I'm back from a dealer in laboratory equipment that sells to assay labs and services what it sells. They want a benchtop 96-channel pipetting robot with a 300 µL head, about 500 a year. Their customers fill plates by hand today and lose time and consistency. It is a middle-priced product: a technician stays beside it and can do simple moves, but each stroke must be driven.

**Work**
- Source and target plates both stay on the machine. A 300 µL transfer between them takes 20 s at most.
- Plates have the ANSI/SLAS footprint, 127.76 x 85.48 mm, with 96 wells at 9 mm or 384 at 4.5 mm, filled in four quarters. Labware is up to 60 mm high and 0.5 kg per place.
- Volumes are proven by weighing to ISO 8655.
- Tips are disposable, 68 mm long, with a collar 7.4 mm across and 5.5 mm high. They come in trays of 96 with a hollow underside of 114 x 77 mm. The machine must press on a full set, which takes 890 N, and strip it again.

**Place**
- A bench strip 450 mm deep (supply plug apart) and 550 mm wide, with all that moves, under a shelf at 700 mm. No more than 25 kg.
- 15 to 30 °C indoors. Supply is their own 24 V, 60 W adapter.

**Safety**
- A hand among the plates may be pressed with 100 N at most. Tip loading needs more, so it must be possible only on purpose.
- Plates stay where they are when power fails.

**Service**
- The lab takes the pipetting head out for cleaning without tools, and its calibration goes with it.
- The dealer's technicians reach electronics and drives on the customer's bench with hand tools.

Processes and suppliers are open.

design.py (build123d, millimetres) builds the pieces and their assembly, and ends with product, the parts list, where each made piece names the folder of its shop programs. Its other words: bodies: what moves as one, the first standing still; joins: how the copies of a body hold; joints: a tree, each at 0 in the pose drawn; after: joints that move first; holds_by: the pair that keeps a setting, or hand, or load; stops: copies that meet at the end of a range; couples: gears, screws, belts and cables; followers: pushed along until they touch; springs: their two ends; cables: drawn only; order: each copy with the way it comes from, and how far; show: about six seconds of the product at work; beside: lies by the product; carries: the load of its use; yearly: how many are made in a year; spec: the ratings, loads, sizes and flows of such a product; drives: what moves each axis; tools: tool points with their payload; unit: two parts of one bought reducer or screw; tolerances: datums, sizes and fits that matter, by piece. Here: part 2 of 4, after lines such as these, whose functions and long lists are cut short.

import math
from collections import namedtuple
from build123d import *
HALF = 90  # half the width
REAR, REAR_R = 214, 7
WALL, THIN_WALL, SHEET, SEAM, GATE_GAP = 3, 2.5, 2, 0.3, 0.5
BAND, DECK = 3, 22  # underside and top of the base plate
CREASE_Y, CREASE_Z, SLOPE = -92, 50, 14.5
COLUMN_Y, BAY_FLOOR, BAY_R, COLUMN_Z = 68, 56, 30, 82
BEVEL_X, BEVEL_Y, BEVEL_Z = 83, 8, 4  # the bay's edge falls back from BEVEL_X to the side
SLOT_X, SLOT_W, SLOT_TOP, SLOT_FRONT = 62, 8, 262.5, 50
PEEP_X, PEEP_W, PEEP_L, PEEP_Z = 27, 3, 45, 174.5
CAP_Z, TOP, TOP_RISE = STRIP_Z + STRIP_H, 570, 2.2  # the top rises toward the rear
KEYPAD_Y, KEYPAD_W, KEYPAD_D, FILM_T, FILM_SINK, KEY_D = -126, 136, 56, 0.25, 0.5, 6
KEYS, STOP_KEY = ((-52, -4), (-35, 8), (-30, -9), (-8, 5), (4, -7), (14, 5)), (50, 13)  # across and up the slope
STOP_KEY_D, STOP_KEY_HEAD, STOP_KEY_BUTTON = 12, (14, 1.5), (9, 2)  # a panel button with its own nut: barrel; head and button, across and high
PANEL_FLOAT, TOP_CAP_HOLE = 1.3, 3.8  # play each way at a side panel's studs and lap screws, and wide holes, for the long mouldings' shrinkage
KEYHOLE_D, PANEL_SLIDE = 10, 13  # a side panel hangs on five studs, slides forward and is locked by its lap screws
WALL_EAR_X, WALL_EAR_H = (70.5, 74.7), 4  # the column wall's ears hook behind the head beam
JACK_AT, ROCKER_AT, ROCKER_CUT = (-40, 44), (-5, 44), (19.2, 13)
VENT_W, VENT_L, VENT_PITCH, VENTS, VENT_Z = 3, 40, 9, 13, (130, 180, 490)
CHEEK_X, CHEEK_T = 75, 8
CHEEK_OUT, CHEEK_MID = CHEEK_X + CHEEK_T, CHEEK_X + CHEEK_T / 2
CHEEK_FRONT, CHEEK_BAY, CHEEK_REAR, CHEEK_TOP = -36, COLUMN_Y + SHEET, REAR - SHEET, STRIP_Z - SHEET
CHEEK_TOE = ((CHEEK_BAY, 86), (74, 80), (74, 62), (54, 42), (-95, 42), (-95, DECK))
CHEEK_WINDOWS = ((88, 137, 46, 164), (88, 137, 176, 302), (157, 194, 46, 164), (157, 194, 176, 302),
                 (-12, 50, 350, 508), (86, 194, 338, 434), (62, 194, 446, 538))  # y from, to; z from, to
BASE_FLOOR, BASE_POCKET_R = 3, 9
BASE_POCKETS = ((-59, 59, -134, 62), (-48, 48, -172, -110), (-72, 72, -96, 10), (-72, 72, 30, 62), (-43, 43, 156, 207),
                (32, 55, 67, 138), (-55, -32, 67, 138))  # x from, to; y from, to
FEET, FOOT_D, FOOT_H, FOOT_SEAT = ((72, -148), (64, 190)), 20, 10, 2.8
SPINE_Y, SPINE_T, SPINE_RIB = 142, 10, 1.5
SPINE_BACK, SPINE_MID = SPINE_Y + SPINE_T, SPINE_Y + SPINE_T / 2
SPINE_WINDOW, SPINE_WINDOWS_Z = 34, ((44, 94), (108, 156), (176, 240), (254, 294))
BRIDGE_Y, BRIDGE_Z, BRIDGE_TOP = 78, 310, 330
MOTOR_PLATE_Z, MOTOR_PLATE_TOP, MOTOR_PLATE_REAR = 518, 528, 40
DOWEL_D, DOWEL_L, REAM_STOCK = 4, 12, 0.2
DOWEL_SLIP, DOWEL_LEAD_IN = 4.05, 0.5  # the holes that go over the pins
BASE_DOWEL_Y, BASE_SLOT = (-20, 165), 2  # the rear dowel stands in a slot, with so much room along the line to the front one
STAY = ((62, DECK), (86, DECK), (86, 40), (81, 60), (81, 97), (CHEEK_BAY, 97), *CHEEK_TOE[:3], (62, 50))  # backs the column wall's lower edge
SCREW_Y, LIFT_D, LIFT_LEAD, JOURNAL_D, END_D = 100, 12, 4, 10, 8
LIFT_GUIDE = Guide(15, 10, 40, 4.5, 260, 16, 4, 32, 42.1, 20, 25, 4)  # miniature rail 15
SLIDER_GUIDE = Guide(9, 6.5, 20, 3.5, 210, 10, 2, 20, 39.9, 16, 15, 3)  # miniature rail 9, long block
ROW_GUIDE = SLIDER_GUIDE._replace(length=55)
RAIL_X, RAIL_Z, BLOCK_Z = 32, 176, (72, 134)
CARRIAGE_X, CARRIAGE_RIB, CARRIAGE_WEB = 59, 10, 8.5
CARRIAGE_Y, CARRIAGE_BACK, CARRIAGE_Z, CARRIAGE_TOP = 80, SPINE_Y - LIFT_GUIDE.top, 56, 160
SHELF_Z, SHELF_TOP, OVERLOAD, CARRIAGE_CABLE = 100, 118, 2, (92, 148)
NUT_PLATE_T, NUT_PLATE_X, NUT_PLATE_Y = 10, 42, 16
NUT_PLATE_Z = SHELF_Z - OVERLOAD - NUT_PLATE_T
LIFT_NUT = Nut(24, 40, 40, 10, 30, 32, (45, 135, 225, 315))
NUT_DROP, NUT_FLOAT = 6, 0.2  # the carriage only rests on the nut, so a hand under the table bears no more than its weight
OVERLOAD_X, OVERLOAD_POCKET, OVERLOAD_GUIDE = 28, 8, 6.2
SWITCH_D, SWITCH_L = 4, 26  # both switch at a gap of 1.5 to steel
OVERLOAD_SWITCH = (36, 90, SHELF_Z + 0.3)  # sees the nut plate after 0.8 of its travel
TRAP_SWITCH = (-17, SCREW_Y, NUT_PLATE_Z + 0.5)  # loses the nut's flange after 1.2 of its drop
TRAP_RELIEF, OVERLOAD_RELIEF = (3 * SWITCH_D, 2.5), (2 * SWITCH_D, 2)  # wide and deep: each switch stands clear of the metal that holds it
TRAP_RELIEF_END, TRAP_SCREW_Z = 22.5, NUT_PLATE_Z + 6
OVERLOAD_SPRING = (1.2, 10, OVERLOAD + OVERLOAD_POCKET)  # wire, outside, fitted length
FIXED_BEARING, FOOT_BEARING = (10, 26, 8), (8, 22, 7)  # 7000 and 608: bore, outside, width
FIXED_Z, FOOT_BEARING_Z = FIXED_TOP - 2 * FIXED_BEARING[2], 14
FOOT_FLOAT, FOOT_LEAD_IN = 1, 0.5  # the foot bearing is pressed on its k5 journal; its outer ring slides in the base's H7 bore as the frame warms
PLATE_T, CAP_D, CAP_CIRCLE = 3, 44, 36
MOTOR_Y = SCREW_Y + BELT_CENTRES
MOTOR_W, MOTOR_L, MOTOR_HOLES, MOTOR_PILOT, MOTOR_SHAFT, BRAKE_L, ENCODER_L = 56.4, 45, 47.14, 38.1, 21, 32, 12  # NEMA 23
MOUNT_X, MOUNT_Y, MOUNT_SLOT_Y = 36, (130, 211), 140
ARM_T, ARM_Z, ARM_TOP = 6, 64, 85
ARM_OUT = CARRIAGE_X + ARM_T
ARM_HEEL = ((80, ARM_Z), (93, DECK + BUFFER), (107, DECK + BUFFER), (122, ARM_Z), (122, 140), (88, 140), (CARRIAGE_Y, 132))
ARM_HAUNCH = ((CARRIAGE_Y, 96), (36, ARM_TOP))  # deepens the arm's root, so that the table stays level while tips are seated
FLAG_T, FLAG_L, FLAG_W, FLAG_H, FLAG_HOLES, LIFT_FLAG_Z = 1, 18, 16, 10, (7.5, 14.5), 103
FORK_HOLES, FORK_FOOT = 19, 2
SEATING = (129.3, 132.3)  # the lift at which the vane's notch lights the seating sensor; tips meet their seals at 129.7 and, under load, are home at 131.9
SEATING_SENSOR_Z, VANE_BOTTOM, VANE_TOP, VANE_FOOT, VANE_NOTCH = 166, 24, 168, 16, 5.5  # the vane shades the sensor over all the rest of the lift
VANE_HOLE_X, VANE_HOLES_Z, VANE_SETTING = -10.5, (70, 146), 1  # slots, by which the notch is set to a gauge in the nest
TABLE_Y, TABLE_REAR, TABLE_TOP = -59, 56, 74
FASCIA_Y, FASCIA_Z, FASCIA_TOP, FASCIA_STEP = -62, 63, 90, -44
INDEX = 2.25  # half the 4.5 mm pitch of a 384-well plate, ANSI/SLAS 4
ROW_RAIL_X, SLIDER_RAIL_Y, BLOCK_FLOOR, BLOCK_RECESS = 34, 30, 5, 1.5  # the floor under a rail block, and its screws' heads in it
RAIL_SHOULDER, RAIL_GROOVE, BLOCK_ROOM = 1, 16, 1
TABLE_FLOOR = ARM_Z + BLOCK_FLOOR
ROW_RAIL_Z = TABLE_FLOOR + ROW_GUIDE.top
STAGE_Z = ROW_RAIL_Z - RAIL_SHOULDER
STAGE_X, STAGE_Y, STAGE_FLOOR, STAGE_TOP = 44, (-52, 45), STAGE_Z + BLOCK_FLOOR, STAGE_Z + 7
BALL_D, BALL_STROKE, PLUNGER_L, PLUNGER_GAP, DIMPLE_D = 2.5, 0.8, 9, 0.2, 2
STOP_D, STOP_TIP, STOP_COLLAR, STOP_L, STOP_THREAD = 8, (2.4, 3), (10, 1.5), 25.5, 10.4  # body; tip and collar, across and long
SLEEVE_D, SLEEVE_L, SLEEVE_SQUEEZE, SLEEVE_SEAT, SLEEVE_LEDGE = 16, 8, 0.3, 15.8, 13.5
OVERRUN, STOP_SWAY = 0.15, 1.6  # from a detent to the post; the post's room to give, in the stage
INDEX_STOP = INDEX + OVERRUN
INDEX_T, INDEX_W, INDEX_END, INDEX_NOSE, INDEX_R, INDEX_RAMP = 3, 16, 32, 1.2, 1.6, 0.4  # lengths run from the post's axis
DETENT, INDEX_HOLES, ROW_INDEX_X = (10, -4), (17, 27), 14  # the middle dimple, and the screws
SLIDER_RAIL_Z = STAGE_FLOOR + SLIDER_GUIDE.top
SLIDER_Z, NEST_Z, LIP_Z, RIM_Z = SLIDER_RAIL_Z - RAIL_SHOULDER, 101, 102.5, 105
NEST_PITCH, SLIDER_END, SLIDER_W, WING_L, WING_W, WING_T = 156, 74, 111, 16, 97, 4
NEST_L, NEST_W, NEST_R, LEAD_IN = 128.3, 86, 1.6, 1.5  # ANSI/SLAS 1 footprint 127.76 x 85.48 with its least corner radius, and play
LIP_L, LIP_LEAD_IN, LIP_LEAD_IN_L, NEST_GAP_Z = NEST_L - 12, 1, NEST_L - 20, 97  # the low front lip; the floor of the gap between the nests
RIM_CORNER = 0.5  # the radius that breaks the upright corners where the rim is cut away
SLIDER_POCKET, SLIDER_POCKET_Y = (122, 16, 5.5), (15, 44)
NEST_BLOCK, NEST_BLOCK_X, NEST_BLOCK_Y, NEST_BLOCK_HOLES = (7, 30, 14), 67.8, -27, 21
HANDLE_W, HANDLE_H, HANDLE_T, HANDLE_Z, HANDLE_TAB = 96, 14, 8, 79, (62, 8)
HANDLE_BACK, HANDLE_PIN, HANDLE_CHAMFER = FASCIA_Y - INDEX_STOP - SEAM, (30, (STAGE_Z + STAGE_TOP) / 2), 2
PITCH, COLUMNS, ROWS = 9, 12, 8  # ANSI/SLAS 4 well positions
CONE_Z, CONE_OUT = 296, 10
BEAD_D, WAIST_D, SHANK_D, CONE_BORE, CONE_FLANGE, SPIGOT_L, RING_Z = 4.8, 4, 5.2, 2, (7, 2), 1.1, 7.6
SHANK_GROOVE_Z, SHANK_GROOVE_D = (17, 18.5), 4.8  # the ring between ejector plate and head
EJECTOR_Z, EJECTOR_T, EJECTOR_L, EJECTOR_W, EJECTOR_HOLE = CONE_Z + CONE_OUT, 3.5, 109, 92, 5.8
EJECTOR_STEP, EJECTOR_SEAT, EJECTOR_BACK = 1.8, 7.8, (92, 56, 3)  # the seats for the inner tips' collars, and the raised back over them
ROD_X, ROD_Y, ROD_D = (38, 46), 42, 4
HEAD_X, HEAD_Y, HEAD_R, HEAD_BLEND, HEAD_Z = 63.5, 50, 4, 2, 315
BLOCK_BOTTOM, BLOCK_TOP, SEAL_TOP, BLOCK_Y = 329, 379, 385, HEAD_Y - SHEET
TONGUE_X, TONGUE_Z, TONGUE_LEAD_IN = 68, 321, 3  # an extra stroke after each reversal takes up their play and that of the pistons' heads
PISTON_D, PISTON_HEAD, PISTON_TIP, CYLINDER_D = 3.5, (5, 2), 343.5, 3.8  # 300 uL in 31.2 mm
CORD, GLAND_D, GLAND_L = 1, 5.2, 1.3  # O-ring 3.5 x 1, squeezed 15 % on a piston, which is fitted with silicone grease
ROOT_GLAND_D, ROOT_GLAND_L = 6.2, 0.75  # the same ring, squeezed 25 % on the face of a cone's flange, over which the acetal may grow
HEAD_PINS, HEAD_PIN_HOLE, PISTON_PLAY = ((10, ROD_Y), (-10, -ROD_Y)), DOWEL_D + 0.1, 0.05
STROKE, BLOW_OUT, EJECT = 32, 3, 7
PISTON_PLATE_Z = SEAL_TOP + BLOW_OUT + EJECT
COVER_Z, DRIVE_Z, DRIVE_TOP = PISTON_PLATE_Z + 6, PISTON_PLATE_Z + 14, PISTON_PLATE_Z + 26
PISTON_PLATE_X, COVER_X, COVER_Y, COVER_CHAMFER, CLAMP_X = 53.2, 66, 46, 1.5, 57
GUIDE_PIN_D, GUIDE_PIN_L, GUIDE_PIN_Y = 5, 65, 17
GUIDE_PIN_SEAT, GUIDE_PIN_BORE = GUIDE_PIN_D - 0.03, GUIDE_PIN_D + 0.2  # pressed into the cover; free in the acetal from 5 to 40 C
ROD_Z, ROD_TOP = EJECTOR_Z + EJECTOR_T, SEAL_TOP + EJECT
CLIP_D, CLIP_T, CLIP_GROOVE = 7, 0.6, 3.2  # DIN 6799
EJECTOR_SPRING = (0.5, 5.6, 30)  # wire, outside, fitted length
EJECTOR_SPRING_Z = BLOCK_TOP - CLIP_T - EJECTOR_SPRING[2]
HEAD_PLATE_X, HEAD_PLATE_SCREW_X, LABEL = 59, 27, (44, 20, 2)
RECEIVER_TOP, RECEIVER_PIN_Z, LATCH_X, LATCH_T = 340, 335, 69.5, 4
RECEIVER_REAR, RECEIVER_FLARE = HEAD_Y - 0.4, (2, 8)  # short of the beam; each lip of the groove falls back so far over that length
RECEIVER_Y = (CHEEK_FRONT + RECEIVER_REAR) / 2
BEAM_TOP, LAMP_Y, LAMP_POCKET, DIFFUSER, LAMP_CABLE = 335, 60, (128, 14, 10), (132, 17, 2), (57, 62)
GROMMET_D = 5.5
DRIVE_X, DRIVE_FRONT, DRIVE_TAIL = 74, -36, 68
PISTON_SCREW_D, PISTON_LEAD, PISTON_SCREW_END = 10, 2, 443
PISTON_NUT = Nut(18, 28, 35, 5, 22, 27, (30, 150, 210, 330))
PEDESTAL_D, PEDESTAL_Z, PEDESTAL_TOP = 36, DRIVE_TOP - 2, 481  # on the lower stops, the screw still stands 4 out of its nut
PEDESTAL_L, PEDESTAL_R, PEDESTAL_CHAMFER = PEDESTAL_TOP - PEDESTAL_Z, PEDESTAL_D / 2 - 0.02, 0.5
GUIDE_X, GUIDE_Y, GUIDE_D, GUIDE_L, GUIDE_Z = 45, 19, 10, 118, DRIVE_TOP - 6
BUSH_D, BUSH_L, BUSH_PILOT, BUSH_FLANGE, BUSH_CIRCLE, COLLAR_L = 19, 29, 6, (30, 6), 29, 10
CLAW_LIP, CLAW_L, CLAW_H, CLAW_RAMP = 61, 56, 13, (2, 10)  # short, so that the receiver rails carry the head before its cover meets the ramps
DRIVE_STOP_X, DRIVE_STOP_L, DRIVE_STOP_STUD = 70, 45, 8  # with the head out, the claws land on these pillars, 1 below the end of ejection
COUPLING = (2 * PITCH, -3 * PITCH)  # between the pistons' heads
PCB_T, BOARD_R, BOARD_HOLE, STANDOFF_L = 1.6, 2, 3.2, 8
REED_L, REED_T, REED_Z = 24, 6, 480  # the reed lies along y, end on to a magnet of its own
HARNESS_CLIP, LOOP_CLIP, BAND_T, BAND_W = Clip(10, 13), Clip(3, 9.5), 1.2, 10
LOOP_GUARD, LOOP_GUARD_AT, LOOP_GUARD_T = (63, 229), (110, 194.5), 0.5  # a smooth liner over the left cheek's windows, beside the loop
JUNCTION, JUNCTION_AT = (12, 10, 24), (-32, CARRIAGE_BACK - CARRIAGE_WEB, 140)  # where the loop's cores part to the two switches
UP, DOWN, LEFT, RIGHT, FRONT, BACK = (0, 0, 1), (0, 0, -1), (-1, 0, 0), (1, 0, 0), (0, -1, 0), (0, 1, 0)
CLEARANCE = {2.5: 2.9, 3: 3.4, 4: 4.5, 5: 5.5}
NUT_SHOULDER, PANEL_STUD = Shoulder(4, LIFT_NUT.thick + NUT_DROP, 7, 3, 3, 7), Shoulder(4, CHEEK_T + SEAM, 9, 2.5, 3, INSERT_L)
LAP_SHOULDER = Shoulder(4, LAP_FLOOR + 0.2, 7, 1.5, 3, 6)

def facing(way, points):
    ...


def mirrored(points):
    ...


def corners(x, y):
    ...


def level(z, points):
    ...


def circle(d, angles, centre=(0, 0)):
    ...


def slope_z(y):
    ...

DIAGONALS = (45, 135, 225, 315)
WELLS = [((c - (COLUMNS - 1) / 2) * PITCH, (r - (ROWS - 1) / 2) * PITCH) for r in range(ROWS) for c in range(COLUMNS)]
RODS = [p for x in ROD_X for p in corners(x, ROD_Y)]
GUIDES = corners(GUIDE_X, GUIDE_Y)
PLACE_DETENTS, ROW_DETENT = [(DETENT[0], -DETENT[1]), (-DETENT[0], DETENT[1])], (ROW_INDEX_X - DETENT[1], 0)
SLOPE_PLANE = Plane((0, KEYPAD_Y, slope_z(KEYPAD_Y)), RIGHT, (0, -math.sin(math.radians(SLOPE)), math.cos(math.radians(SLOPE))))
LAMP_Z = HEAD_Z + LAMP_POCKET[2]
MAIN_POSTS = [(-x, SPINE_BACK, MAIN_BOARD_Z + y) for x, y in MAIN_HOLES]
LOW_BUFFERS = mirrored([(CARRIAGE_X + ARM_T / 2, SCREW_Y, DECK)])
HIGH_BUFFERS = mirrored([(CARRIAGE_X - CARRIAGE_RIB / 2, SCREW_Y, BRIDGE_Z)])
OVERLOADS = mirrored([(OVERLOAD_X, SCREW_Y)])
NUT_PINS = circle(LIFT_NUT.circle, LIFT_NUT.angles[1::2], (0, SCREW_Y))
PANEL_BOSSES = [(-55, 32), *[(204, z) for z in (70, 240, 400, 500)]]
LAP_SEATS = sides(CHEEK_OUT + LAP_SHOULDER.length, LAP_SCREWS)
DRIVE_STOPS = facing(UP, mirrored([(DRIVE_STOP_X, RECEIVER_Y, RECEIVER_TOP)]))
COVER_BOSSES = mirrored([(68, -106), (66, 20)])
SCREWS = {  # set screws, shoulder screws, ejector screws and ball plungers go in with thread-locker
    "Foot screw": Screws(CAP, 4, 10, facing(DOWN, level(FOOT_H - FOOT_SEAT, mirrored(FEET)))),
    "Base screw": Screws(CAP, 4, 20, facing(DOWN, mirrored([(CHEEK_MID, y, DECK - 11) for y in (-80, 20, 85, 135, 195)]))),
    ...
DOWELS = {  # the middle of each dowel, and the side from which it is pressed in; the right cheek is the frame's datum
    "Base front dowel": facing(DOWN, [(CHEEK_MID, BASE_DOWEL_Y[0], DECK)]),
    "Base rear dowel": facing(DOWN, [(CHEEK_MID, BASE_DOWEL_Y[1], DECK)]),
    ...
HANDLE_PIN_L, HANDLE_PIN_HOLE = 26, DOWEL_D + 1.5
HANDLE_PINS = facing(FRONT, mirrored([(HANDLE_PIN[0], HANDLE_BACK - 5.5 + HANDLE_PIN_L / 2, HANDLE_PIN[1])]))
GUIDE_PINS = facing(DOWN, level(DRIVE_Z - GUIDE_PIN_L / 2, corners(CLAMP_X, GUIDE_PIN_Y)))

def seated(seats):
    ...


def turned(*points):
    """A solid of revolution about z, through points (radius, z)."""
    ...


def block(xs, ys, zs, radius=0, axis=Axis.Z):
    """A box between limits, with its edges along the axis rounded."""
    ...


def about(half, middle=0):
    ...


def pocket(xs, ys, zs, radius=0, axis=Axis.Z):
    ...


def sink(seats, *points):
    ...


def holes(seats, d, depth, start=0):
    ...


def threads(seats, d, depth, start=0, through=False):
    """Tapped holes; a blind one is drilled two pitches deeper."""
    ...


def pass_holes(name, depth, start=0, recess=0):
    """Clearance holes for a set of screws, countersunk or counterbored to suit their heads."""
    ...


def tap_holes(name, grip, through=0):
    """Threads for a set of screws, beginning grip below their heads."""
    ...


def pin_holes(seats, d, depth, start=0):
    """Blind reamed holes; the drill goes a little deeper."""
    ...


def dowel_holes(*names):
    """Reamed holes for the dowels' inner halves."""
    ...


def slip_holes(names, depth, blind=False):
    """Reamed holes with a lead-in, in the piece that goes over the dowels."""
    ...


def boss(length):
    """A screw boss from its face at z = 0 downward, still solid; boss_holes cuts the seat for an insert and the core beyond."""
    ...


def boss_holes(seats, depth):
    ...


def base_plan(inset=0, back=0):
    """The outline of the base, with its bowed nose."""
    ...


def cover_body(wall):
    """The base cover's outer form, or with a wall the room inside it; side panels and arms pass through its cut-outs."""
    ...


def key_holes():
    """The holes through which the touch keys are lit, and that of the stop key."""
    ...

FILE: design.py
def make_base_cover():
    with BuildPart() as recess:
        with BuildSketch(SLOPE_PLANE.offset(-FILM_SINK)):
            RectangleRounded(KEYPAD_W + 0.6, KEYPAD_D + 0.6, 8.3)
        extrude(amount=2, taper=-20)
    with BuildPart() as cover:
        add(cover_body(0))
        add(cover_body(WALL), mode=Mode.SUBTRACT)
        for x, y in COVER_BOSSES:
            height = (slope_z(y) if y < CREASE_Y else CREASE_Z + (BAY_FLOOR - CREASE_Z) * (y - CREASE_Y) / (COLUMN_Y - CREASE_Y)) - DECK
            with Locations(*seated(facing(DOWN, [(x, y, DECK)]))):
                add(boss(height - 1.7))
            boss_holes(facing(DOWN, [(x, y, DECK)]), round(height - WALL - 1))
        add(recess.part, mode=Mode.SUBTRACT)
        add(key_holes(), mode=Mode.SUBTRACT)
    return cover.part


def make_keypad_film():
    with BuildPart() as film:
        with BuildSketch():
            RectangleRounded(KEYPAD_W, KEYPAD_D, 8)
            with Locations(STOP_KEY):
                Circle(STOP_KEY_D / 2 + 0.1, mode=Mode.SUBTRACT)
        extrude(amount=FILM_T)
    return film.part


def make_column_wall():
    with BuildPart() as wall:
        with BuildSketch(Plane.XZ.offset(-COLUMN_Y)):
            with Locations((0, COLUMN_Z + GATE_GAP)):
                Rectangle(2 * (BEVEL_X - SEAM), HEAD_Z - COLUMN_Z - GATE_GAP - SEAM, align=(Align.CENTER, Align.MIN))
            with Locations(*mirrored([(sum(WALL_EAR_X) / 2, HEAD_Z)])):
                RectangleRounded(WALL_EAR_X[1] - WALL_EAR_X[0], 2 * WALL_EAR_H, 1)
            with Locations(*mirrored([(SLOT_X, SLOT_TOP - 100)])):
                SlotOverall(200, SLOT_W, rotation=90, mode=Mode.SUBTRACT)
            with Locations(*mirrored([(PEEP_X, PEEP_Z)])):
                SlotOverall(PEEP_L, PEEP_W, rotation=90, mode=Mode.SUBTRACT)
        extrude(amount=-SHEET)
        pass_holes("Column wall screw", SHEET)
    return wall.part


def make_rear_panel():
    with BuildPart() as panel:
        with BuildSketch(Plane.XZ.offset(-CHEEK_REAR)):
            with Locations((0, (DECK + CAP_Z) / 2)):
                RectangleRounded(2 * (BEVEL_X - GATE_GAP), CAP_Z - DECK - 2 * SEAM, 1)
            with Locations(*[(0, z) for z in VENT_Z]), GridLocations(VENT_PITCH, 0, VENTS, 1):
                SlotOverall(VENT_L, VENT_W, rotation=90, mode=Mode.SUBTRACT)
            with Locations(JACK_AT):
                Circle(4.1, mode=Mode.SUBTRACT)
            with Locations(ROCKER_AT):
                Rectangle(*ROCKER_CUT, mode=Mode.SUBTRACT)
        extrude(amount=-SHEET)
        pass_holes("Rear panel screw", SHEET)
    return panel.part


# ---- Frame
def make_base_plate():
    with BuildPart() as base:
        with BuildSketch(Plane.XY.offset(BAND)):
            add(base_plan())
        extrude(amount=DECK - BAND)
        for x0, x1, y0, y1 in BASE_POCKETS:
            pocket((x0, x1), (y0, y1), (BAND + BASE_FLOOR, DECK), BASE_POCKET_R)
        seat, r = facing(UP, [(0, SCREW_Y, DECK)]), FOOT_BEARING[1] / 2
        holes(seat, FOOT_BEARING[1], DECK - FOOT_BEARING_Z + FOOT_FLOAT)
        sink(seat, (0, 0), (r + FOOT_LEAD_IN, 0), (r, -FOOT_LEAD_IN), (0, -FOOT_LEAD_IN))
        holes(seat, FOOT_BEARING[1] - 4, DECK - FOOT_BEARING_Z + 3)
        holes(facing(DOWN, level(BAND, mirrored(FEET))), FOOT_D + 0.5, FOOT_H - BAND)
        tap_holes("Foot screw", FOOT_SEAT)
        for name in ("Base screw", "Stay screw"):
            pass_holes(name, 11, recess=8)
        pass_holes("Base cover screw", 12, recess=7)
        threads(facing(UP, LOW_BUFFERS), 4, 9)
        slip_holes(["Base front dowel"], DOWEL_L / 2 + 1, blind=True)
        for amount, taper in ((DOWEL_LEAD_IN - DOWEL_L / 2 - 1, 0), (DOWEL_LEAD_IN, -45)):  # the rear dowel's slot, and its lead-in
            with BuildSketch(Plane((CHEEK_MID, BASE_DOWEL_Y[1], DECK - DOWEL_LEAD_IN))):
                SlotCenterToCenter(BASE_SLOT, DOWEL_SLIP, rotation=90)
            extrude(amount=amount, taper=taper, mode=Mode.SUBTRACT)
    return base.part


def make_cheek(side):
    with BuildPart() as cheek:
        with BuildSketch(Plane.YZ.offset(side * CHEEK_MID)):
            Polygon((CHEEK_REAR, DECK), (CHEEK_REAR, CHEEK_TOP), (CHEEK_FRONT, CHEEK_TOP), (CHEEK_FRONT, HEAD_Z), (CHEEK_BAY, HEAD_Z), *CHEEK_TOE, align=None)
            for y0, y1, z0, z1 in CHEEK_WINDOWS:
                with Locations(((y0 + y1) / 2, (z0 + z1) / 2)):
                    RectangleRounded(y1 - y0, z1 - z0, 10, mode=Mode.SUBTRACT)
            with Locations(*[(y + PANEL_SLIDE / 2, z) for y, z in PANEL_BOSSES]):  # for the side panel's studs
                SlotCenterToCenter(PANEL_SLIDE, PANEL_STUD.d + 2 * PANEL_FLOAT, mode=Mode.SUBTRACT)
            with Locations(*[(y + PANEL_SLIDE, z) for y, z in PANEL_BOSSES[:1]]):
                Circle(KEYHOLE_D / 2, mode=Mode.SUBTRACT)
        extrude(amount=CHEEK_T / 2, both=True)
        for name in ("Cheek screw", "Receiver screw"):
            pass_holes(name, CHEEK_T)
        tap_holes("Harness clip screw", 2 * BAND_T, CHEEK_T)
        threads(LAP_SEATS, LAP_SHOULDER.stud, CHEEK_T, LAP_SHOULDER.length, through=True)
        tap_holes("Piston sensor screw", FORK_FOOT, CHEEK_T)
        tap_holes("Hood switch screw", REED_T, CHEEK_T)
        tap_holes("Base screw", 11)
        tap_holes("Hood strike screw", 0)
        for name in ("Top sheet screw", "Column wall screw", "Rear panel screw"):
            tap_holes(name, SHEET)
        slip_holes(["Spine dowel", "Spine diamond pin", "Bridge dowel", "Beam dowel", "Motor plate dowel", "Receiver dowel", "Receiver diamond pin"], CHEEK_T)
        dowel_holes("Base front dowel", "Base rear dowel")
    return cheek.part


def make_right_cheek():
    return make_cheek(1)


def make_left_cheek():
    return make_cheek(-1)


def make_loop_guard():
    with BuildPart() as guard:
        with BuildSketch():
            RectangleRounded(*LOOP_GUARD, 3)
        extrude(amount=LOOP_GUARD_T)
    return guard.part


def make_wall_stay():
    with BuildPart() as stay:
        with BuildSketch(Plane.YZ):
            Polygon(*STAY, align=None)
        extrude(amount=CHEEK_T / 2, both=True)
        tap_holes("Stay screw", 11)
        tap_holes("Column wall screw", SHEET)
    return stay.part


def make_spine():
    depth, height = (SPINE_Y - SPINE_RIB, SPINE_BACK), (DECK + SEAM, BRIDGE_Z - SEAM)  # it hangs on its pins, clear of deck and bridge
    with BuildPart() as spine:
        add(block(about(CHEEK_X), (SPINE_Y, SPINE_BACK), height))
        add(block(about(RAIL_X - LIFT_GUIDE.width / 2), depth, height))  # the rails' shoulders
        for zs in SPINE_WINDOWS_Z:
            pocket(about(SPINE_WINDOW / 2), depth, zs, 8, Axis.Y)
        pocket(about(SPINE_WINDOW / 2), (depth[0], SPINE_Y), about(20, SEATING_SENSOR_Z))  # the seating sensor's seat
        for s in (1, -1):  # cable ways
            pocket((s * 40, s * 60), depth, (0, 40), 7, Axis.Y)
            for zs in ((154, 206), (246, 294)):
                pocket((s * 44, s * 61), depth, zs, 7, Axis.Y)
        tap_holes("Lift rail screw", LIFT_GUIDE.height - LIFT_GUIDE.sink, SPINE_T)
        tap_holes("Lift sensor screw", FORK_FOOT, SPINE_T)
        tap_holes("Loop clip screw", 2 * BAND_T, SPINE_T)
        threads(facing(BACK, MAIN_POSTS), 3, SPINE_T, through=True)
        tap_holes("Cheek screw", CHEEK_T)
        dowel_holes("Spine dowel", "Spine diamond pin")
    return spine.part


def make_bridge():
    seat = facing(UP, [(0, SCREW_Y, BRIDGE_TOP)])
    with BuildPart() as bridge:
        add(block(about(CHEEK_X), (BRIDGE_Y, SPINE_BACK), (BRIDGE_Z, BRIDGE_TOP)))
        holes(seat, FIXED_BEARING[1], BRIDGE_TOP - FIXED_Z)
        holes(seat, FIXED_BEARING[1] - 4, BRIDGE_TOP - BRIDGE_Z)
        for s in (1, -1):
            pocket((s * 26, s * 59), (108, 132), (BRIDGE_Z, BRIDGE_TOP), 7)
        tap_holes("Bearing cap screw", PLATE_T)
        tap_holes("Mount screw", PLATE_T)
        threads(facing(DOWN, HIGH_BUFFERS), 4, 9)
        tap_holes("Cheek screw", CHEEK_T)
        dowel_holes("Bridge dowel")
    return bridge.part


def make_bearing_cap():
    with BuildPart() as cap:
        with BuildSketch():
            Circle(CAP_D / 2 + 1)
            Circle(FIXED_BEARING[1] / 2 - 2, mode=Mode.SUBTRACT)
            with Locations(*circle(CAP_CIRCLE, DIAGONALS)):
                Circle(CLEARANCE[4] / 2, mode=Mode.SUBTRACT)
        extrude(amount=PLATE_T)
    return cap.part


def make_motor_mount():
    with BuildPart() as mount:
        with BuildSketch(Plane.XY.offset(BRIDGE_TOP)):
            with Locations((0, sum(MOUNT_Y) / 2)):
                RectangleRounded(2 * MOUNT_X, MOUNT_Y[1] - MOUNT_Y[0], 4)
            with Locations((0, MOTOR_Y)):
                Circle(MOTOR_PILOT / 2 + 0.15, mode=Mode.SUBTRACT)
            with Locations(*[point[:2] for point, _ in SCREWS["Mount screw"].seats]):  # slots to tighten the belt
                SlotCenterToCenter(4, CLEARANCE[4], rotation=90, mode=Mode.SUBTRACT)
        extrude(amount=PLATE_T)
        pass_holes("Lift motor screw", PLATE_T)
    return mount.part


def make_head_beam():
    with BuildPart() as beam:
        add(block(about(CHEEK_X), (HEAD_Y, CHEEK_BAY), (HEAD_Z, BEAM_TOP)))
        pocket(about(LAMP_POCKET[0] / 2), about(LAMP_POCKET[1] / 2, LAMP_Y), (HEAD_Z, LAMP_Z), 3.5)
        pocket(about(DIFFUSER[0] / 2 + 0.2), about(DIFFUSER[1] / 2 + 0.2, LAMP_Y), (HEAD_Z, HEAD_Z + DIFFUSER[2]), 5)
        for s in (1, -1):  # rebates for the column wall's ears
            pocket((s * (WALL_EAR_X[0] - 3.5), s * HALF), (COLUMN_Y - SEAM, BRIDGE_Y + 2), (HEAD_Z, HEAD_Z + WALL_EAR_H + 1), 3.5)
        holes(facing(UP, [(*LAMP_CABLE, BEAM_TOP)]), GROMMET_D, BEAM_TOP - LAMP_Z)  # cable way
        tap_holes("Work light screw", PCB_T)
        tap_holes("Contact block screw", 10)
        tap_holes("Cheek screw", CHEEK_T)
        dowel_holes("Beam dowel")
    return beam.part


def make_diffuser():
    with BuildPart() as pane:
        with BuildSketch():
            RectangleRounded(DIFFUSER[0], DIFFUSER[1], 5)
        extrude(amount=DIFFUSER[2])
    return pane.part


def make_receiver_rail():
    half, (flare, run), (low, high) = (RECEIVER_REAR - CHEEK_FRONT) / 2, RECEIVER_FLARE, (TONGUE_Z, BLOCK_BOTTOM + 0.1)
    mouth = [(half - run, low), (half, low - flare), (half, high + flare), (half - run, high)]
    with BuildPart() as rail:
        add(block((HEAD_X + SEAM, CHEEK_X), about(half, RECEIVER_Y), (HEAD_Z, RECEIVER_TOP)))
        with BuildSketch(Plane((TONGUE_X + 0.1, RECEIVER_Y, 0), BACK, RIGHT)):
            Polygon(*mouth, *[(-y, z) for y, z in mouth[::-1]], align=None)
        extrude(amount=HEAD_X - TONGUE_X, mode=Mode.SUBTRACT)
        tap_holes("Receiver screw", CHEEK_T, CHEEK_X - HEAD_X)
        dowel_holes("Receiver dowel", "Receiver diamond pin")
        threads([((LATCH_X, CHEEK_FRONT, RECEIVER_PIN_Z), FRONT), ((LATCH_X, RECEIVER_REAR, RECEIVER_PIN_Z), BACK)], 4, 9.1)  # either end may face the front
        threads(DRIVE_STOPS, 4, DRIVE_STOP_STUD + 1.1)
    return rail.part

def make_latch_tab():
    with BuildPart() as tab:
        with BuildSketch():
            with Locations((0, -5)):
                SlotOverall(21, 11, rotation=90)
            Circle(CLEARANCE[4] / 2, mode=Mode.SUBTRACT)
        extrude(amount=LATCH_T)
    return tab.part


# ---- Lift
def make_carriage():
    bay_x, web = about(CARRIAGE_X - CARRIAGE_RIB), (CARRIAGE_Y, CARRIAGE_BACK - CARRIAGE_WEB)
    with BuildPart() as carriage:
        add(block(about(CARRIAGE_X), (CARRIAGE_Y, CARRIAGE_BACK), (CARRIAGE_Z, CARRIAGE_TOP)))
        pocket(bay_x, web, (0, SHELF_Z), 6.5, Axis.Y)
        pocket(bay_x, web, (SHELF_TOP, TOP), 6.5, Axis.Y)
        holes(facing(DOWN, [(0, SCREW_Y, SHELF_Z)]), LIFT_NUT.body + 1, SHELF_TOP - SHELF_Z)
        under = facing(DOWN, level(SHELF_Z, OVERLOADS))
        holes(under, OVERLOAD_SPRING[1] + 0.5, OVERLOAD_POCKET)
        threads(under, 5, SHELF_TOP - SHELF_Z, through=True)
        for (x, y, _), d in ((OVERLOAD_SWITCH, SWITCH_D), (TRAP_SWITCH, SWITCH_D + 1.5)):
            holes(facing(DOWN, [(x, y, SHELF_Z)]), d, SHELF_TOP - SHELF_Z)
        holes(facing(DOWN, [(*OVERLOAD_SWITCH[:2], SHELF_Z)]), *OVERLOAD_RELIEF)
        tap_holes("Overload switch screw", -2, OVERLOAD_SWITCH[1] - CARRIAGE_Y)
        pass_holes("Carriage screw", CARRIAGE_WEB - 2, recess=2)
        holes(facing(LEFT, [(-CARRIAGE_X, *CARRIAGE_CABLE)]), GROMMET_D, CARRIAGE_RIB)
        tap_holes("Arm screw", ARM_T)
        tap_holes("Lift flag screw", FLAG_T)
        tap_holes("Vane screw", FLAG_T)
        tap_holes("Junction screw", JUNCTION[1], CARRIAGE_WEB)
        dowel_holes("Arm dowel", "Arm diamond pin")
    return carriage.part


def make_nut_plate():
    top = NUT_PLATE_Z + NUT_PLATE_T
    with BuildPart() as plate:
        add(block(about(NUT_PLATE_X), about(NUT_PLATE_Y, SCREW_Y), (NUT_PLATE_Z, top), 4))
        holes(facing(UP, [(0, SCREW_Y, top)]), LIFT_NUT.body + 2 * NUT_FLOAT, NUT_PLATE_T)
        holes(facing(UP, level(top, OVERLOADS)), OVERLOAD_GUIDE, NUT_PLATE_T)
        holes(facing(UP, [(*TRAP_SWITCH[:2], top)]), SWITCH_D, NUT_PLATE_T)
        pocket((-TRAP_RELIEF_END, 0), about(TRAP_RELIEF[0] / 2, SCREW_Y), (NUT_PLATE_Z, NUT_PLATE_Z + TRAP_RELIEF[1]), 3.5)
        threads(facing(UP, level(top, NUT_PINS)), 3, NUT_PLATE_T, through=True)
        pass_holes("Trap switch screw", NUT_PLATE_Y / 2 - 1, -NUT_PLATE_Y / 2)
        tap_holes("Trap switch screw", -1, NUT_PLATE_Y / 2 + 1)
    return plate.part


def make_arm(side):
    with BuildPart() as arm:
        with BuildSketch(Plane.YZ.offset(side * (CARRIAGE_X + ARM_T / 2))) as outline:
            Polygon((TABLE_Y + 1, ARM_TOP), (TABLE_Y + 1, ARM_Z), *ARM_HEEL, *ARM_HAUNCH, align=None)
            fillet([v for v in outline.vertices() if (round(v.X), round(v.Y)) in (ARM_HAUNCH[0], ARM_HEEL[0])], 8)
        extrude(amount=ARM_T / 2, both=True)
        pass_holes("Arm screw", ARM_T)
        pass_holes("Table screw", ARM_T)
        tap_holes("Fascia screw", SHEET, ARM_T)
        tap_holes("Loop clip screw", 2 * BAND_T, ARM_T)
        slip_holes(["Arm dowel", "Arm diamond pin"], ARM_T)
    return arm.part


def make_right_arm():
    return make_arm(1)


def make_left_arm():
    return make_arm(-1)


def bent_strip(foot, ys):
    """An angle between limits in y: its foot lies on z = 0 toward -x, and its blade rises at x = 0."""
    with BuildPart() as strip:
        with BuildSketch(Plane.XZ.offset(-ys[1])) as section:
            Polygon((-foot, 0), (0, 0), (0, FLAG_H), (-FLAG_T, FLAG_H), (-FLAG_T, FLAG_T), (-foot, FLAG_T), align=None)
            fillet(section.vertices().sort_by_distance((0, 0))[0], 2 * FLAG_T)
            fillet(section.vertices().sort_by_distance((-FLAG_T, FLAG_T))[0], FLAG_T)
        extrude(amount=ys[1] - ys[0])
    return strip.part


def make_flag():
    with BuildPart() as flag:
        add(bent_strip(FLAG_L, about(FLAG_W / 2)))
        holes(facing(UP, [(-x, 0, FLAG_T) for x in FLAG_HOLES]), CLEARANCE[3], FLAG_T)
    return flag.part


VANE_L, VANE_GAP = VANE_TOP - VANE_BOTTOM, [VANE_TOP - SEATING_SENSOR_Z + lift for lift in SEATING]  # the vane's own y runs down from its top
VANE_SLOTS = [(VANE_HOLE_X - FLAG_T / 2, VANE_TOP - z) for z in VANE_HOLES_Z]


def make_seating_vane():
    with BuildPart() as vane:
        add(bent_strip(VANE_FOOT, (0, VANE_L)))
        pocket(about(2 * FLAG_T), VANE_GAP, (FLAG_H - VANE_NOTCH, FLAG_H))
        with BuildSketch():
            with Locations(*VANE_SLOTS):
                SlotCenterToCenter(2 * VANE_SETTING, CLEARANCE[3], rotation=90)
        extrude(amount=FLAG_T, mode=Mode.SUBTRACT)
    return vane.part


# ---- Table and slider
def block_pockets(guide, middle):
    """The limits of the pockets for a pair of blocks, across their rails; the first has its inner wall on the block."""
    inner, outer = about(guide.block_w / 2, middle)
    return (inner, outer + BLOCK_ROOM), (-outer - BLOCK_ROOM, BLOCK_ROOM - inner)


def make_table():
    with BuildPart() as table:
        add(block(about(CARRIAGE_X), (TABLE_Y, TABLE_REAR), (ARM_Z, TABLE_TOP)))
        for xs in block_pockets(ROW_GUIDE, ROW_RAIL_X):
            pocket(xs, about(ROW_GUIDE.length / 2 + 2 * INDEX), (TABLE_FLOOR, TABLE_TOP), 4.5)
        for ys in ((TABLE_Y + 6, -14), (24, TABLE_REAR - 6)):
            pocket(about(19), ys, (ARM_Z, TABLE_TOP - 3), 6.5)
        holes(facing(UP, [(0, 0, TABLE_TOP)]), SLEEVE_SEAT, SLEEVE_L)
        holes(facing(UP, [(0, 0, TABLE_TOP)]), SLEEVE_LEDGE, TABLE_TOP - ARM_Z)
        pass_holes("Row block screw", BLOCK_FLOOR - BLOCK_RECESS, recess=BLOCK_RECESS)
        tap_holes("Row index screw", INDEX_T)
        tap_holes("Table screw", ARM_T)
    return table.part


STOP_CHAMFER, STOP_SPIGOT, STOP_SHOULDER = 0.3, SLEEVE_L - SLEEVE_SQUEEZE, STOP_L - STOP_TIP[1]
STOP_FOOT = ((STOP_D / 2 - STOP_CHAMFER, 0), (STOP_D / 2, STOP_CHAMFER), (STOP_D / 2, STOP_SPIGOT), (STOP_COLLAR[0] / 2, STOP_SPIGOT))
STOP_HEAD = ((STOP_COLLAR[0] / 2, STOP_SPIGOT + STOP_COLLAR[1]), (STOP_D / 2, STOP_SPIGOT + STOP_COLLAR[1]), (STOP_D / 2, STOP_SHOULDER),
             (STOP_TIP[0] / 2 + 0.5, STOP_SHOULDER), (STOP_TIP[0] / 2, STOP_SHOULDER + 0.5), (STOP_TIP[0] / 2, STOP_L - STOP_CHAMFER), (STOP_TIP[0] / 2 - STOP_CHAMFER, STOP_L))


def make_stop_post():
    with BuildPart() as post:
        with BuildSketch(Plane.XZ):
            Polygon((0, 0), *STOP_FOOT, *STOP_HEAD, (0, STOP_L), align=None)
        revolve(axis=Axis.Z)
        threads(facing(DOWN, [(0, 0, 0)]), 4, STOP_THREAD)
    return post.part


def make_index_plate():
    nose, shoulder = STOP_TIP[0] / 2 + OVERRUN, STOP_TIP[0] / 2 + INDEX_STOP
    with BuildPart() as plate:
        with BuildSketch() as plan:
            with Locations((INDEX_END, 0)):
                RectangleRounded(INDEX_END - shoulder, INDEX_W, 1, align=(Align.MAX, Align.CENTER))
                Rectangle(INDEX_END - nose, INDEX_NOSE, align=(Align.MAX, Align.CENTER))
            fillet(plan.vertices().sort_by_distance((shoulder, 0))[:2], INDEX_R)
        extrude(amount=INDEX_T)
        chamfer(plate.edges().group_by(Axis.Z)[-1], INDEX_RAMP)
        sink(facing(UP, [(DETENT[0] + k * INDEX, DETENT[1], INDEX_T) for k in (-1, 0, 1)]), (0, 0), (DIMPLE_D / 2, 0), (0, -DIMPLE_D / 2))
        with Locations(*[(x, 0, INDEX_T) for x in INDEX_HOLES]):
            CounterSinkHole(CLEARANCE[3] / 2, 1.12 * 3, counter_sink_angle=90)
    return plate.part


def make_fascia():
    with BuildPart() as fascia:
        for inset, mode in ((0, Mode.ADD), (SHEET, Mode.SUBTRACT)):
            with BuildSketch(Plane.XY.offset(FASCIA_Z)) as plan:
                with Locations((0, FASCIA_Y + inset)):
                    Rectangle(2 * (ARM_OUT + SHEET - inset), TABLE_REAR - FASCIA_Y - inset, align=(Align.CENTER, Align.MIN))
                fillet(plan.vertices().group_by(Axis.Y)[0], 2 * SHEET - inset)
            extrude(amount=FASCIA_TOP - FASCIA_Z, mode=mode)
        pocket(about(HALF), (FASCIA_STEP, REAR), (ARM_TOP, RIM_Z))  # the slider's rails pass over its sides
        pass_holes("Fascia screw", SHEET)
        holes(HANDLE_PINS, HANDLE_PIN_HOLE, HANDLE_PIN_L, -HANDLE_PIN_L / 2)
    return fascia.part


def make_stage():
    thick = STAGE_TOP - STAGE_Z
    with BuildPart() as stage:
        add(block(about(STAGE_X), STAGE_Y, (STAGE_Z, STAGE_TOP), 3))
        for ys in block_pockets(SLIDER_GUIDE, SLIDER_RAIL_Y):
            pocket(about(SLIDER_GUIDE.block_l / 2 + 3), ys, (STAGE_FLOOR, STAGE_TOP), 3.5)
        for s in (1, -1):  # the row rails' seats and shoulders
            pocket((s * (ROW_RAIL_X - ROW_GUIDE.width / 2), s * HALF), about(ROW_GUIDE.length / 2 + 7), (STAGE_Z, ROW_RAIL_Z), 6.5)
        pocket(about(STOP_D / 2 + STOP_SWAY), about(STOP_D / 2 + INDEX_STOP), (STAGE_Z, STAGE_TOP), 3.5)  # its ends meet the stop post
        pass_holes("Stage screw", BLOCK_FLOOR - BLOCK_RECESS, recess=BLOCK_RECESS)
        tap_holes("Row rail screw", ROW_GUIDE.height - ROW_GUIDE.sink, thick)
        threads(facing(DOWN, level(STAGE_Z, [*PLACE_DETENTS, ROW_DETENT])), 4, thick, through=True)
        pin_holes(HANDLE_PINS, DOWEL_D, HANDLE_PIN_L / 2)
    return stage.part


def make_handle():
    front = HANDLE_BACK - HANDLE_T
    with BuildPart() as handle:
        with BuildSketch(Plane.XZ.offset(-HANDLE_BACK)) as outline:
            with Locations((0, HANDLE_Z)):
                Rectangle(HANDLE_W, HANDLE_H)
            with Locations((0, HANDLE_Z - HANDLE_H / 2)):
                Rectangle(*HANDLE_TAB, align=(Align.CENTER, Align.MAX))
            fillet(outline.vertices(), 3.5)
        extrude(amount=HANDLE_T)
        chamfer(handle.edges().group_by(Axis.Y)[0], HANDLE_CHAMFER)
        pocket(about(11), (front, front + 1), about(2.5, HANDLE_Z - 2), 2.2, Axis.Y)  # thumb rest
        pin_holes([(point, BACK) for point, _ in HANDLE_PINS], DOWEL_D, HANDLE_PIN_L / 2)
    return handle.part


def make_slider():
    ends = (-NEST_PITCH - SLIDER_END, SLIDER_END)
    with BuildPart() as slider:
        add(block(ends, about(SLIDER_W / 2), (SLIDER_Z, RIM_Z), 5))
        add(block((ends[0] - WING_L, ends[1] + WING_L), about(WING_W / 2), (SLIDER_Z, SLIDER_Z + WING_T), 6))
        for x in (0, -NEST_PITCH):
            pocket(about(NEST_L / 2, x), about(NEST_W / 2), (NEST_Z, RIM_Z), NEST_R)
            with BuildSketch(Plane((x, 0, RIM_Z - LEAD_IN))):
                RectangleRounded(NEST_L, NEST_W, NEST_R)
            extrude(amount=LEAD_IN, taper=-45, mode=Mode.SUBTRACT)
            pocket(about(LIP_L / 2, x), (-SLIDER_W, 0), (LIP_Z, RIM_Z))
            with BuildSketch(Plane((x, SEAM - NEST_W / 2, LIP_Z - LIP_LEAD_IN))):
                SlotCenterToCenter(LIP_LEAD_IN_L, 2 * SEAM)
            extrude(amount=LIP_LEAD_IN, taper=-45, mode=Mode.SUBTRACT)
            pocket(about(6, x - NEST_L / 2 + 12), (0, SLIDER_W), (LIP_Z, RIM_Z))  # the notch that marks column 1
            holes(facing(UP, [(x, -NEST_W / 2 - 6, LIP_Z)]), 3.4, 3)  # the mark between columns 6 and 7
        pocket((SLIDER_END - NEST_PITCH, -SLIDER_END), about(SLIDER_W), (NEST_GAP_Z, RIM_Z))
        for x, y in [(x, s * y) for x in (0, -NEST_PITCH) for s in (1, -1) for y in SLIDER_POCKET_Y]:
            pocket(about(SLIDER_POCKET[0] / 2, x), about(SLIDER_POCKET[1] / 2, y), (SLIDER_Z, SLIDER_Z + SLIDER_POCKET[2]), 6.5)
        for s in (1, -1):  # the rails' seats and shoulders
            shoulder = SLIDER_RAIL_Y - SLIDER_GUIDE.width / 2
            pocket(about(SLIDER_GUIDE.length / 2 + 7, -NEST_PITCH / 2), (s * shoulder, s * (shoulder + RAIL_GROOVE)), (SLIDER_Z, SLIDER_RAIL_Z), 6.5)
        pocket(about(SLIDER_END), about(NEST_BLOCK[1] / 2 + 0.2, NEST_BLOCK_Y), (NEST_Z, RIM_Z))
        uprights = slider.edges().filter_by(Axis.Z).filter_by(lambda edge: edge.length < RIM_Z - SLIDER_Z - WING_T)
        fillet([edge for edge in uprights if math.isclose(edge.center().Z + edge.length / 2, RIM_Z)], RIM_CORNER)
        tap_holes("Slider rail screw", SLIDER_GUIDE.height - SLIDER_GUIDE.sink)
        tap_holes("Slider index screw", INDEX_T)
        pass_holes("Nest block screw", NEST_Z - SLIDER_Z - 3.5, recess=3.5)
    return slider.part


def make_nest_block():
    width, length, height = NEST_BLOCK
    with BuildPart() as piece:
        add(block(about(width / 2), about(length / 2), (0, height), 2))
        chamfer(piece.edges().group_by(Axis.Z)[-1], LEAD_IN)
        threads(facing(DOWN, [(0, s * NEST_BLOCK_HOLES / 2, 0) for s in (1, -1)]), 3, 7.3)
    return piece.part


# ---- Piston drive
def make_motor_plate():
    thick = MOTOR_PLATE_TOP - MOTOR_PLATE_Z
    with BuildPart() as plate:
        add(block(about(CHEEK_X), (CHEEK_FRONT, MOTOR_PLATE_REAR), (MOTOR_PLATE_Z, MOTOR_PLATE_TOP)))
        holes(facing(UP, [(0, 0, MOTOR_PLATE_TOP)]), MOTOR_PILOT + 0.1, thick)
        holes(facing(UP, level(MOTOR_PLATE_TOP, GUIDES)), BUSH_D, thick)
        pass_holes("Piston motor screw", 5, recess=5)
        tap_holes("Bush screw", BUSH_FLANGE[1], thick)
        tap_holes("Cheek screw", CHEEK_T)
        dowel_holes("Motor plate dowel")
    return plate.part


def make_drive_plate():
    thick, middle = DRIVE_TOP - DRIVE_Z, facing(UP, [(0, 0, DRIVE_TOP)])
    with BuildPart() as plate:
        with BuildSketch(Plane.XY.offset(DRIVE_Z)) as plan:
            with Locations((0, COVER_Y)):
                RectangleRounded(2 * DRIVE_X, COVER_Y - DRIVE_FRONT, 4, align=(Align.CENTER, Align.MAX))
            Rectangle(2 * CARRIAGE_X, DRIVE_TAIL, align=(Align.CENTER, Align.MIN))
            with Locations((0, DRIVE_TAIL)):
                RectangleRounded(2 * CARRIAGE_X - 28, 2 * (DRIVE_TAIL - 32), 8, mode=Mode.SUBTRACT)
            fillet([v for v in plan.vertices() if (round(abs(v.X)), round(v.Y)) == (CARRIAGE_X, COVER_Y)], 3.5)
        extrude(amount=thick)
        with BuildSketch(Plane.YZ):  # the lead-in for the head's piston cover
            Polygon((DRIVE_FRONT, DRIVE_Z), (DRIVE_FRONT + COVER_CHAMFER, DRIVE_Z), (DRIVE_FRONT, DRIVE_Z + COVER_CHAMFER), align=None)
        extrude(amount=DRIVE_X, both=True, mode=Mode.SUBTRACT)
        for x, y in mirrored([(GUIDE_X, 0)]):
            pocket(about(19, x), about(8, y), (DRIVE_Z, DRIVE_TOP), 7)
        holes(middle, PISTON_SCREW_D + 4, thick)
        holes(middle, PEDESTAL_D, DRIVE_TOP - PEDESTAL_Z)
        holes(facing(UP, level(DRIVE_TOP, GUIDES)), GUIDE_D, DRIVE_TOP - GUIDE_Z)
        pass_holes("Guide rod screw", GUIDE_Z - DRIVE_Z, recess=0.2)
        pass_holes("Pedestal screw", 4, recess=7)
        pass_holes("Claw screw", thick)
        pass_holes("Coupling thumb screw", thick)
        tap_holes("Piston flag screw", FLAG_T)
    return plate.part


def make_pedestal():
    bore, r, c = PISTON_NUT.body / 2, PEDESTAL_R, PEDESTAL_CHAMFER
    with BuildPart() as pedestal:
        with BuildSketch(Plane.XZ):
            Polygon((bore, 0), (r - c, 0), (r, c), (r, PEDESTAL_L - c), (r - c, PEDESTAL_L), (bore + c, PEDESTAL_L), (bore, PEDESTAL_L - c), align=None)
        revolve(axis=Axis.Z)
        holes(facing(UP, level(PEDESTAL_L, circle(PISTON_NUT.circle, PISTON_NUT.angles))), CLEARANCE[4], PEDESTAL_L)
    return pedestal.part


def make_claw():
    half, ledge, (fall, run) = CLAW_L / 2, COVER_Z - 0.15, CLAW_RAMP
    end = [(half - run, ledge), (half, ledge - fall), (half, DRIVE_Z)]
    with BuildPart() as claw:
        add(block((CLAW_LIP, DRIVE_X), about(half), (DRIVE_Z - CLAW_H, DRIVE_Z)))
        with BuildSketch(Plane.YZ.offset(CLAW_LIP)):
            Polygon(*end, *[(-y, z) for y, z in end[::-1]], align=None)
        extrude(amount=COVER_X + 0.2 - CLAW_LIP, mode=Mode.SUBTRACT)
        tap_holes("Claw screw", DRIVE_TOP - DRIVE_Z, CLAW_H)
    return claw.part


# ---- Head
def make_cone_plate():
    thick, wells = BLOCK_BOTTOM - HEAD_Z, facing(UP, level(BLOCK_BOTTOM, WELLS))
    with BuildPart() as plate:
        add(block(about(HEAD_X), about(HEAD_Y), (HEAD_Z, BLOCK_BOTTOM), HEAD_R))
        fillet(plate.edges().group_by(Axis.Z)[0], HEAD_BLEND)
        with BuildSketch(Plane.XY.offset(TONGUE_Z)) as tongues:
            with Locations((0, HEAD_Y)):
                Rectangle(2 * TONGUE_X, HEAD_Y - CHEEK_FRONT, align=(Align.CENTER, Align.MAX))
            chamfer(tongues.vertices().group_by(Axis.Y)[-1], TONGUE_LEAD_IN)
        extrude(amount=BLOCK_BOTTOM - TONGUE_Z)
        for s in (1, -1):  # reliefs, so that the latch tabs lie flat on the tongues
            pocket((s * (HEAD_X - 3.5), s * (HEAD_X + 9)), (CHEEK_FRONT - 8, CHEEK_FRONT), (TONGUE_Z, BLOCK_BOTTOM), 3.5)
        pocket(about(COLUMNS * PITCH / 2), about(ROWS * PITCH / 2), (HEAD_Z, HEAD_Z + 2), 4.5)
        pocket(about(33), (-HEAD_Y - 10, -COVER_Y), (HEAD_Z, TONGUE_Z + 2), 3.5)  # finger recess
        room, seat, bore = CONE_FLANGE[0] / 2 + 0.1, -CONE_FLANGE[1], SHANK_D / 2
        sink(wells, (0, 0), (room, 0), (room, seat), (bore + 0.3, seat), (bore, seat - 0.3), (bore, -thick), (0, -thick))
        holes(facing(UP, level(BLOCK_BOTTOM, RODS)), ROD_D + 0.1, thick)
        tap_holes("Head screw", SEAL_TOP - BLOCK_BOTTOM)
        dowel_holes("Cone plate dowel")
    return plate.part


def make_cylinder_block():
    thick, gland, root, bore = BLOCK_TOP - BLOCK_BOTTOM, GLAND_D / 2, ROOT_GLAND_D / 2, CYLINDER_D / 2
    with BuildPart() as piece:
        add(block(about(HEAD_X), about(BLOCK_Y), (BLOCK_BOTTOM, BLOCK_TOP), HEAD_R))
        for x, y in corners(sum(ROD_X) / 2, ROD_Y):  # the clips' travel
            pocket(about(8.2, x), about(4.2, y), (BLOCK_TOP - CLIP_T - EJECT, BLOCK_TOP), 4)
        sink(facing(UP, level(BLOCK_TOP, WELLS)), (0, 0), (gland, 0), (gland, -GLAND_L), (bore, -GLAND_L), (bore, ROOT_GLAND_L - thick), (root, ROOT_GLAND_L - thick), (root, -thick), (0, -thick))
        rods = facing(UP, level(BLOCK_TOP, RODS))
        holes(rods, EJECTOR_SPRING[1] + 0.6, BLOCK_TOP - EJECTOR_SPRING_Z)
        holes(rods, ROD_D + 0.3, thick)
        holes(GUIDE_PINS, GUIDE_PIN_BORE, 2 * GUIDE_PIN_L, -GUIDE_PIN_L)
        holes(DOWELS["Cone plate dowel"] + DOWELS["Seal plate dowel"], HEAD_PIN_HOLE, DOWEL_L / 2 + 1, -DOWEL_L / 2 - 1)
        pass_holes("Head screw", thick, SEAL_TOP - BLOCK_TOP)
        tap_holes("Head plate screw", SHEET)
        tap_holes("Memory board screw", SHEET + PCB_T)
    return piece.part


def make_seal_plate():
    thick, bore = SEAL_TOP - BLOCK_TOP, CYLINDER_D / 2 + 0.05
    with BuildPart() as plate:
        add(block(about(HEAD_X), about(BLOCK_Y), (BLOCK_TOP, SEAL_TOP), HEAD_R))
        sink(facing(UP, level(SEAL_TOP, WELLS)), (0, 0), (bore + 0.5, 0), (bore, -0.5), (bore, -thick), (0, -thick))  # with a lead-in for the pistons
        holes(facing(UP, level(SEAL_TOP, RODS)), ROD_D + 0.1, thick)
        holes(GUIDE_PINS, CLEARANCE[GUIDE_PIN_D], GUIDE_PIN_L, -GUIDE_PIN_L / 2)
        holes(DOWELS["Seal plate dowel"], DOWEL_D, thick)
        pass_holes("Head screw", thick)
    return plate.part


def make_piston_plate():
    thick, seat, floor = COVER_Z - PISTON_PLATE_Z, PISTON_HEAD[0] / 2 + 0.15, -PISTON_HEAD[1] - PISTON_PLAY
    with BuildPart() as plate:
        add(block(about(PISTON_PLATE_X), about(COVER_Y), (PISTON_PLATE_Z, COVER_Z), HEAD_R))
        for s in (1, -1):
            pocket(about(6), (s * (ROD_Y - 5), s * (COVER_Y + 6)), (PISTON_PLATE_Z, COVER_Z), 4.5)
        sink(facing(UP, level(COVER_Z, WELLS)), (0, 0), (seat, 0), (seat, floor), (CYLINDER_D / 2, floor), (CYLINDER_D / 2, -thick), (0, -thick))
        holes(facing(UP, level(COVER_Z, corners(*COUPLING))), CLEARANCE[4], thick)  # room for the thumb screws' tips
        tap_holes("Piston cover screw", DRIVE_Z - COVER_Z - 3.5, thick)
    return plate.part


def make_piston_cover():
    thick = DRIVE_Z - COVER_Z
    with BuildPart() as cover:
        add(block(about(COVER_X), about(COVER_Y), (COVER_Z, DRIVE_Z), HEAD_R))
        chamfer(cover.edges().group_by(Axis.Z)[-1], COVER_CHAMFER)
        pass_holes("Piston cover screw", thick - 3.5, recess=3.5)
        threads(facing(UP, level(DRIVE_Z, corners(*COUPLING))), 4, thick, through=True)
        holes(GUIDE_PINS, GUIDE_PIN_SEAT, GUIDE_PIN_L, -GUIDE_PIN_L / 2)
    return cover.part


def make_ejector_plate():
    length, width, rise = EJECTOR_BACK
    with BuildPart() as plate:
        add(block(about(EJECTOR_L / 2), about(EJECTOR_W / 2), (EJECTOR_Z, ROD_Z), HEAD_R))
        add(block(about(length / 2), about(width / 2), (ROD_Z, ROD_Z + rise), HEAD_R))
        holes(facing(DOWN, level(EJECTOR_Z, WELLS)), EJECTOR_HOLE, EJECTOR_T + rise)
        for ring in (1, 2):
            inner = [(x, y) for x, y in WELLS if abs(x) < (COLUMNS / 2 - ring) * PITCH and abs(y) < (ROWS / 2 - ring) * PITCH]
            holes(facing(DOWN, level(EJECTOR_Z, inner)), EJECTOR_SEAT, ring * EJECTOR_STEP)
        pass_holes("Ejector screw", EJECTOR_T)
    return plate.part


def make_head_plate():
    with BuildPart() as plate:
        add(block(about(HEAD_PLATE_X), (-HEAD_Y, -BLOCK_Y), (BLOCK_BOTTOM + SEAM, SEAL_TOP - SEAM), 2, Axis.Y))
        pass_holes("Head plate screw", SHEET)
    return plate.part


def make_label_plate():
    with BuildPart() as plate:
        with BuildSketch():
            RectangleRounded(LABEL[0], LABEL[1], 3)
        extrude(amount=LABEL[2])
    return plate.part


CONE_L, FLANGE_Z = BLOCK_BOTTOM + SPIGOT_L - CONE_Z, BLOCK_BOTTOM - CONE_FLANGE[1] - CONE_Z
SHANK_R = SHANK_D / 2 - 0.015
CONE_NOSE = ((WAIST_D / 2, 0), (BEAD_D / 2, 0.7), (BEAD_D / 2, 1.8), (WAIST_D / 2, 2.8), (WAIST_D / 2, 6), (SHANK_R, 6.8))
SPIGOT_LEAD = 0.7
PISTON_L, PISTON_LEAD_IN = COVER_Z - PISTON_TIP, (0.4, 1)

def make_cone():
    flange, spigot, seat = CONE_FLANGE[0] / 2, PISTON_D / 2, FLANGE_Z + CONE_FLANGE[1]
    with BuildPart() as cone:
        with BuildSketch(Plane.XZ):
            Polygon((CONE_BORE / 2, 0), *CONE_NOSE, (SHANK_R, RING_Z), (spigot, RING_Z), (spigot, RING_Z + GLAND_L), (SHANK_R, RING_Z + GLAND_L), (SHANK_R, FLANGE_Z),
                    (flange, FLANGE_Z), (flange, seat), (spigot, seat), (spigot, CONE_L - SPIGOT_LEAD), (spigot - SPIGOT_LEAD / 2, CONE_L), (CONE_BORE / 2, CONE_L), align=None)
        revolve(axis=Axis.Z)
        add(tube(SHANK_GROOVE_D, SHANK_D, SHANK_GROOVE_Z[1] - SHANK_GROOVE_Z[0], SHANK_GROOVE_Z[0]), mode=Mode.SUBTRACT)
    return cone.part


def make_piston():
    r, head, neck = PISTON_D / 2, PISTON_HEAD[0] / 2, PISTON_L - PISTON_HEAD[1]
    with BuildPart() as piston:
        with BuildSketch(Plane.XZ):
            Polygon((0, 0), (r - PISTON_LEAD_IN[0], 0), (r, PISTON_LEAD_IN[1]), (r, neck), (head, neck), (head, PISTON_L), (0, PISTON_L), align=None)
        revolve(axis=Axis.Z)
    return piston.part


ROD_L, ROD_GROOVE_Z, ROD_THREAD, ROD_CHAMFERS, CLIP_SLOT = ROD_TOP - ROD_Z, BLOCK_TOP - CLIP_T - ROD_Z, 5.2, (0.2, 0.4), CLIP_T + 0.05


def make_ejector_rod():
    r, root, groove, (low, high) = ROD_D / 2, CLIP_GROOVE / 2, ROD_GROOVE_Z + CLIP_SLOT, ROD_CHAMFERS
    with BuildPart() as rod:
        with BuildSketch(Plane.XZ):
            Polygon((0, 0), (r - low, 0), (r, low), (r, ROD_GROOVE_Z), (root, ROD_GROOVE_Z), (root, groove), (r, groove), (r, ROD_L - high), (r - high, ROD_L), (0, ROD_L), align=None)
        revolve(axis=Axis.Z)
        threads(facing(DOWN, [(0, 0, 0)]), 2.5, ROD_THREAD)
    return rod.part


def tube(inside, outside, length, start=0):
    return turned((inside / 2, start), (outside / 2, start), (outside / 2, start + length), (inside / 2, start + length))


def make_spring(wire, outside, length):
    with BuildPart() as spring:
        add(tube(outside - 2 * wire, outside, length))
    return spring.part


def make_ejector_spring():
    return make_spring(*EJECTOR_SPRING)


def make_overload_spring():
    return make_spring(*OVERLOAD_SPRING)
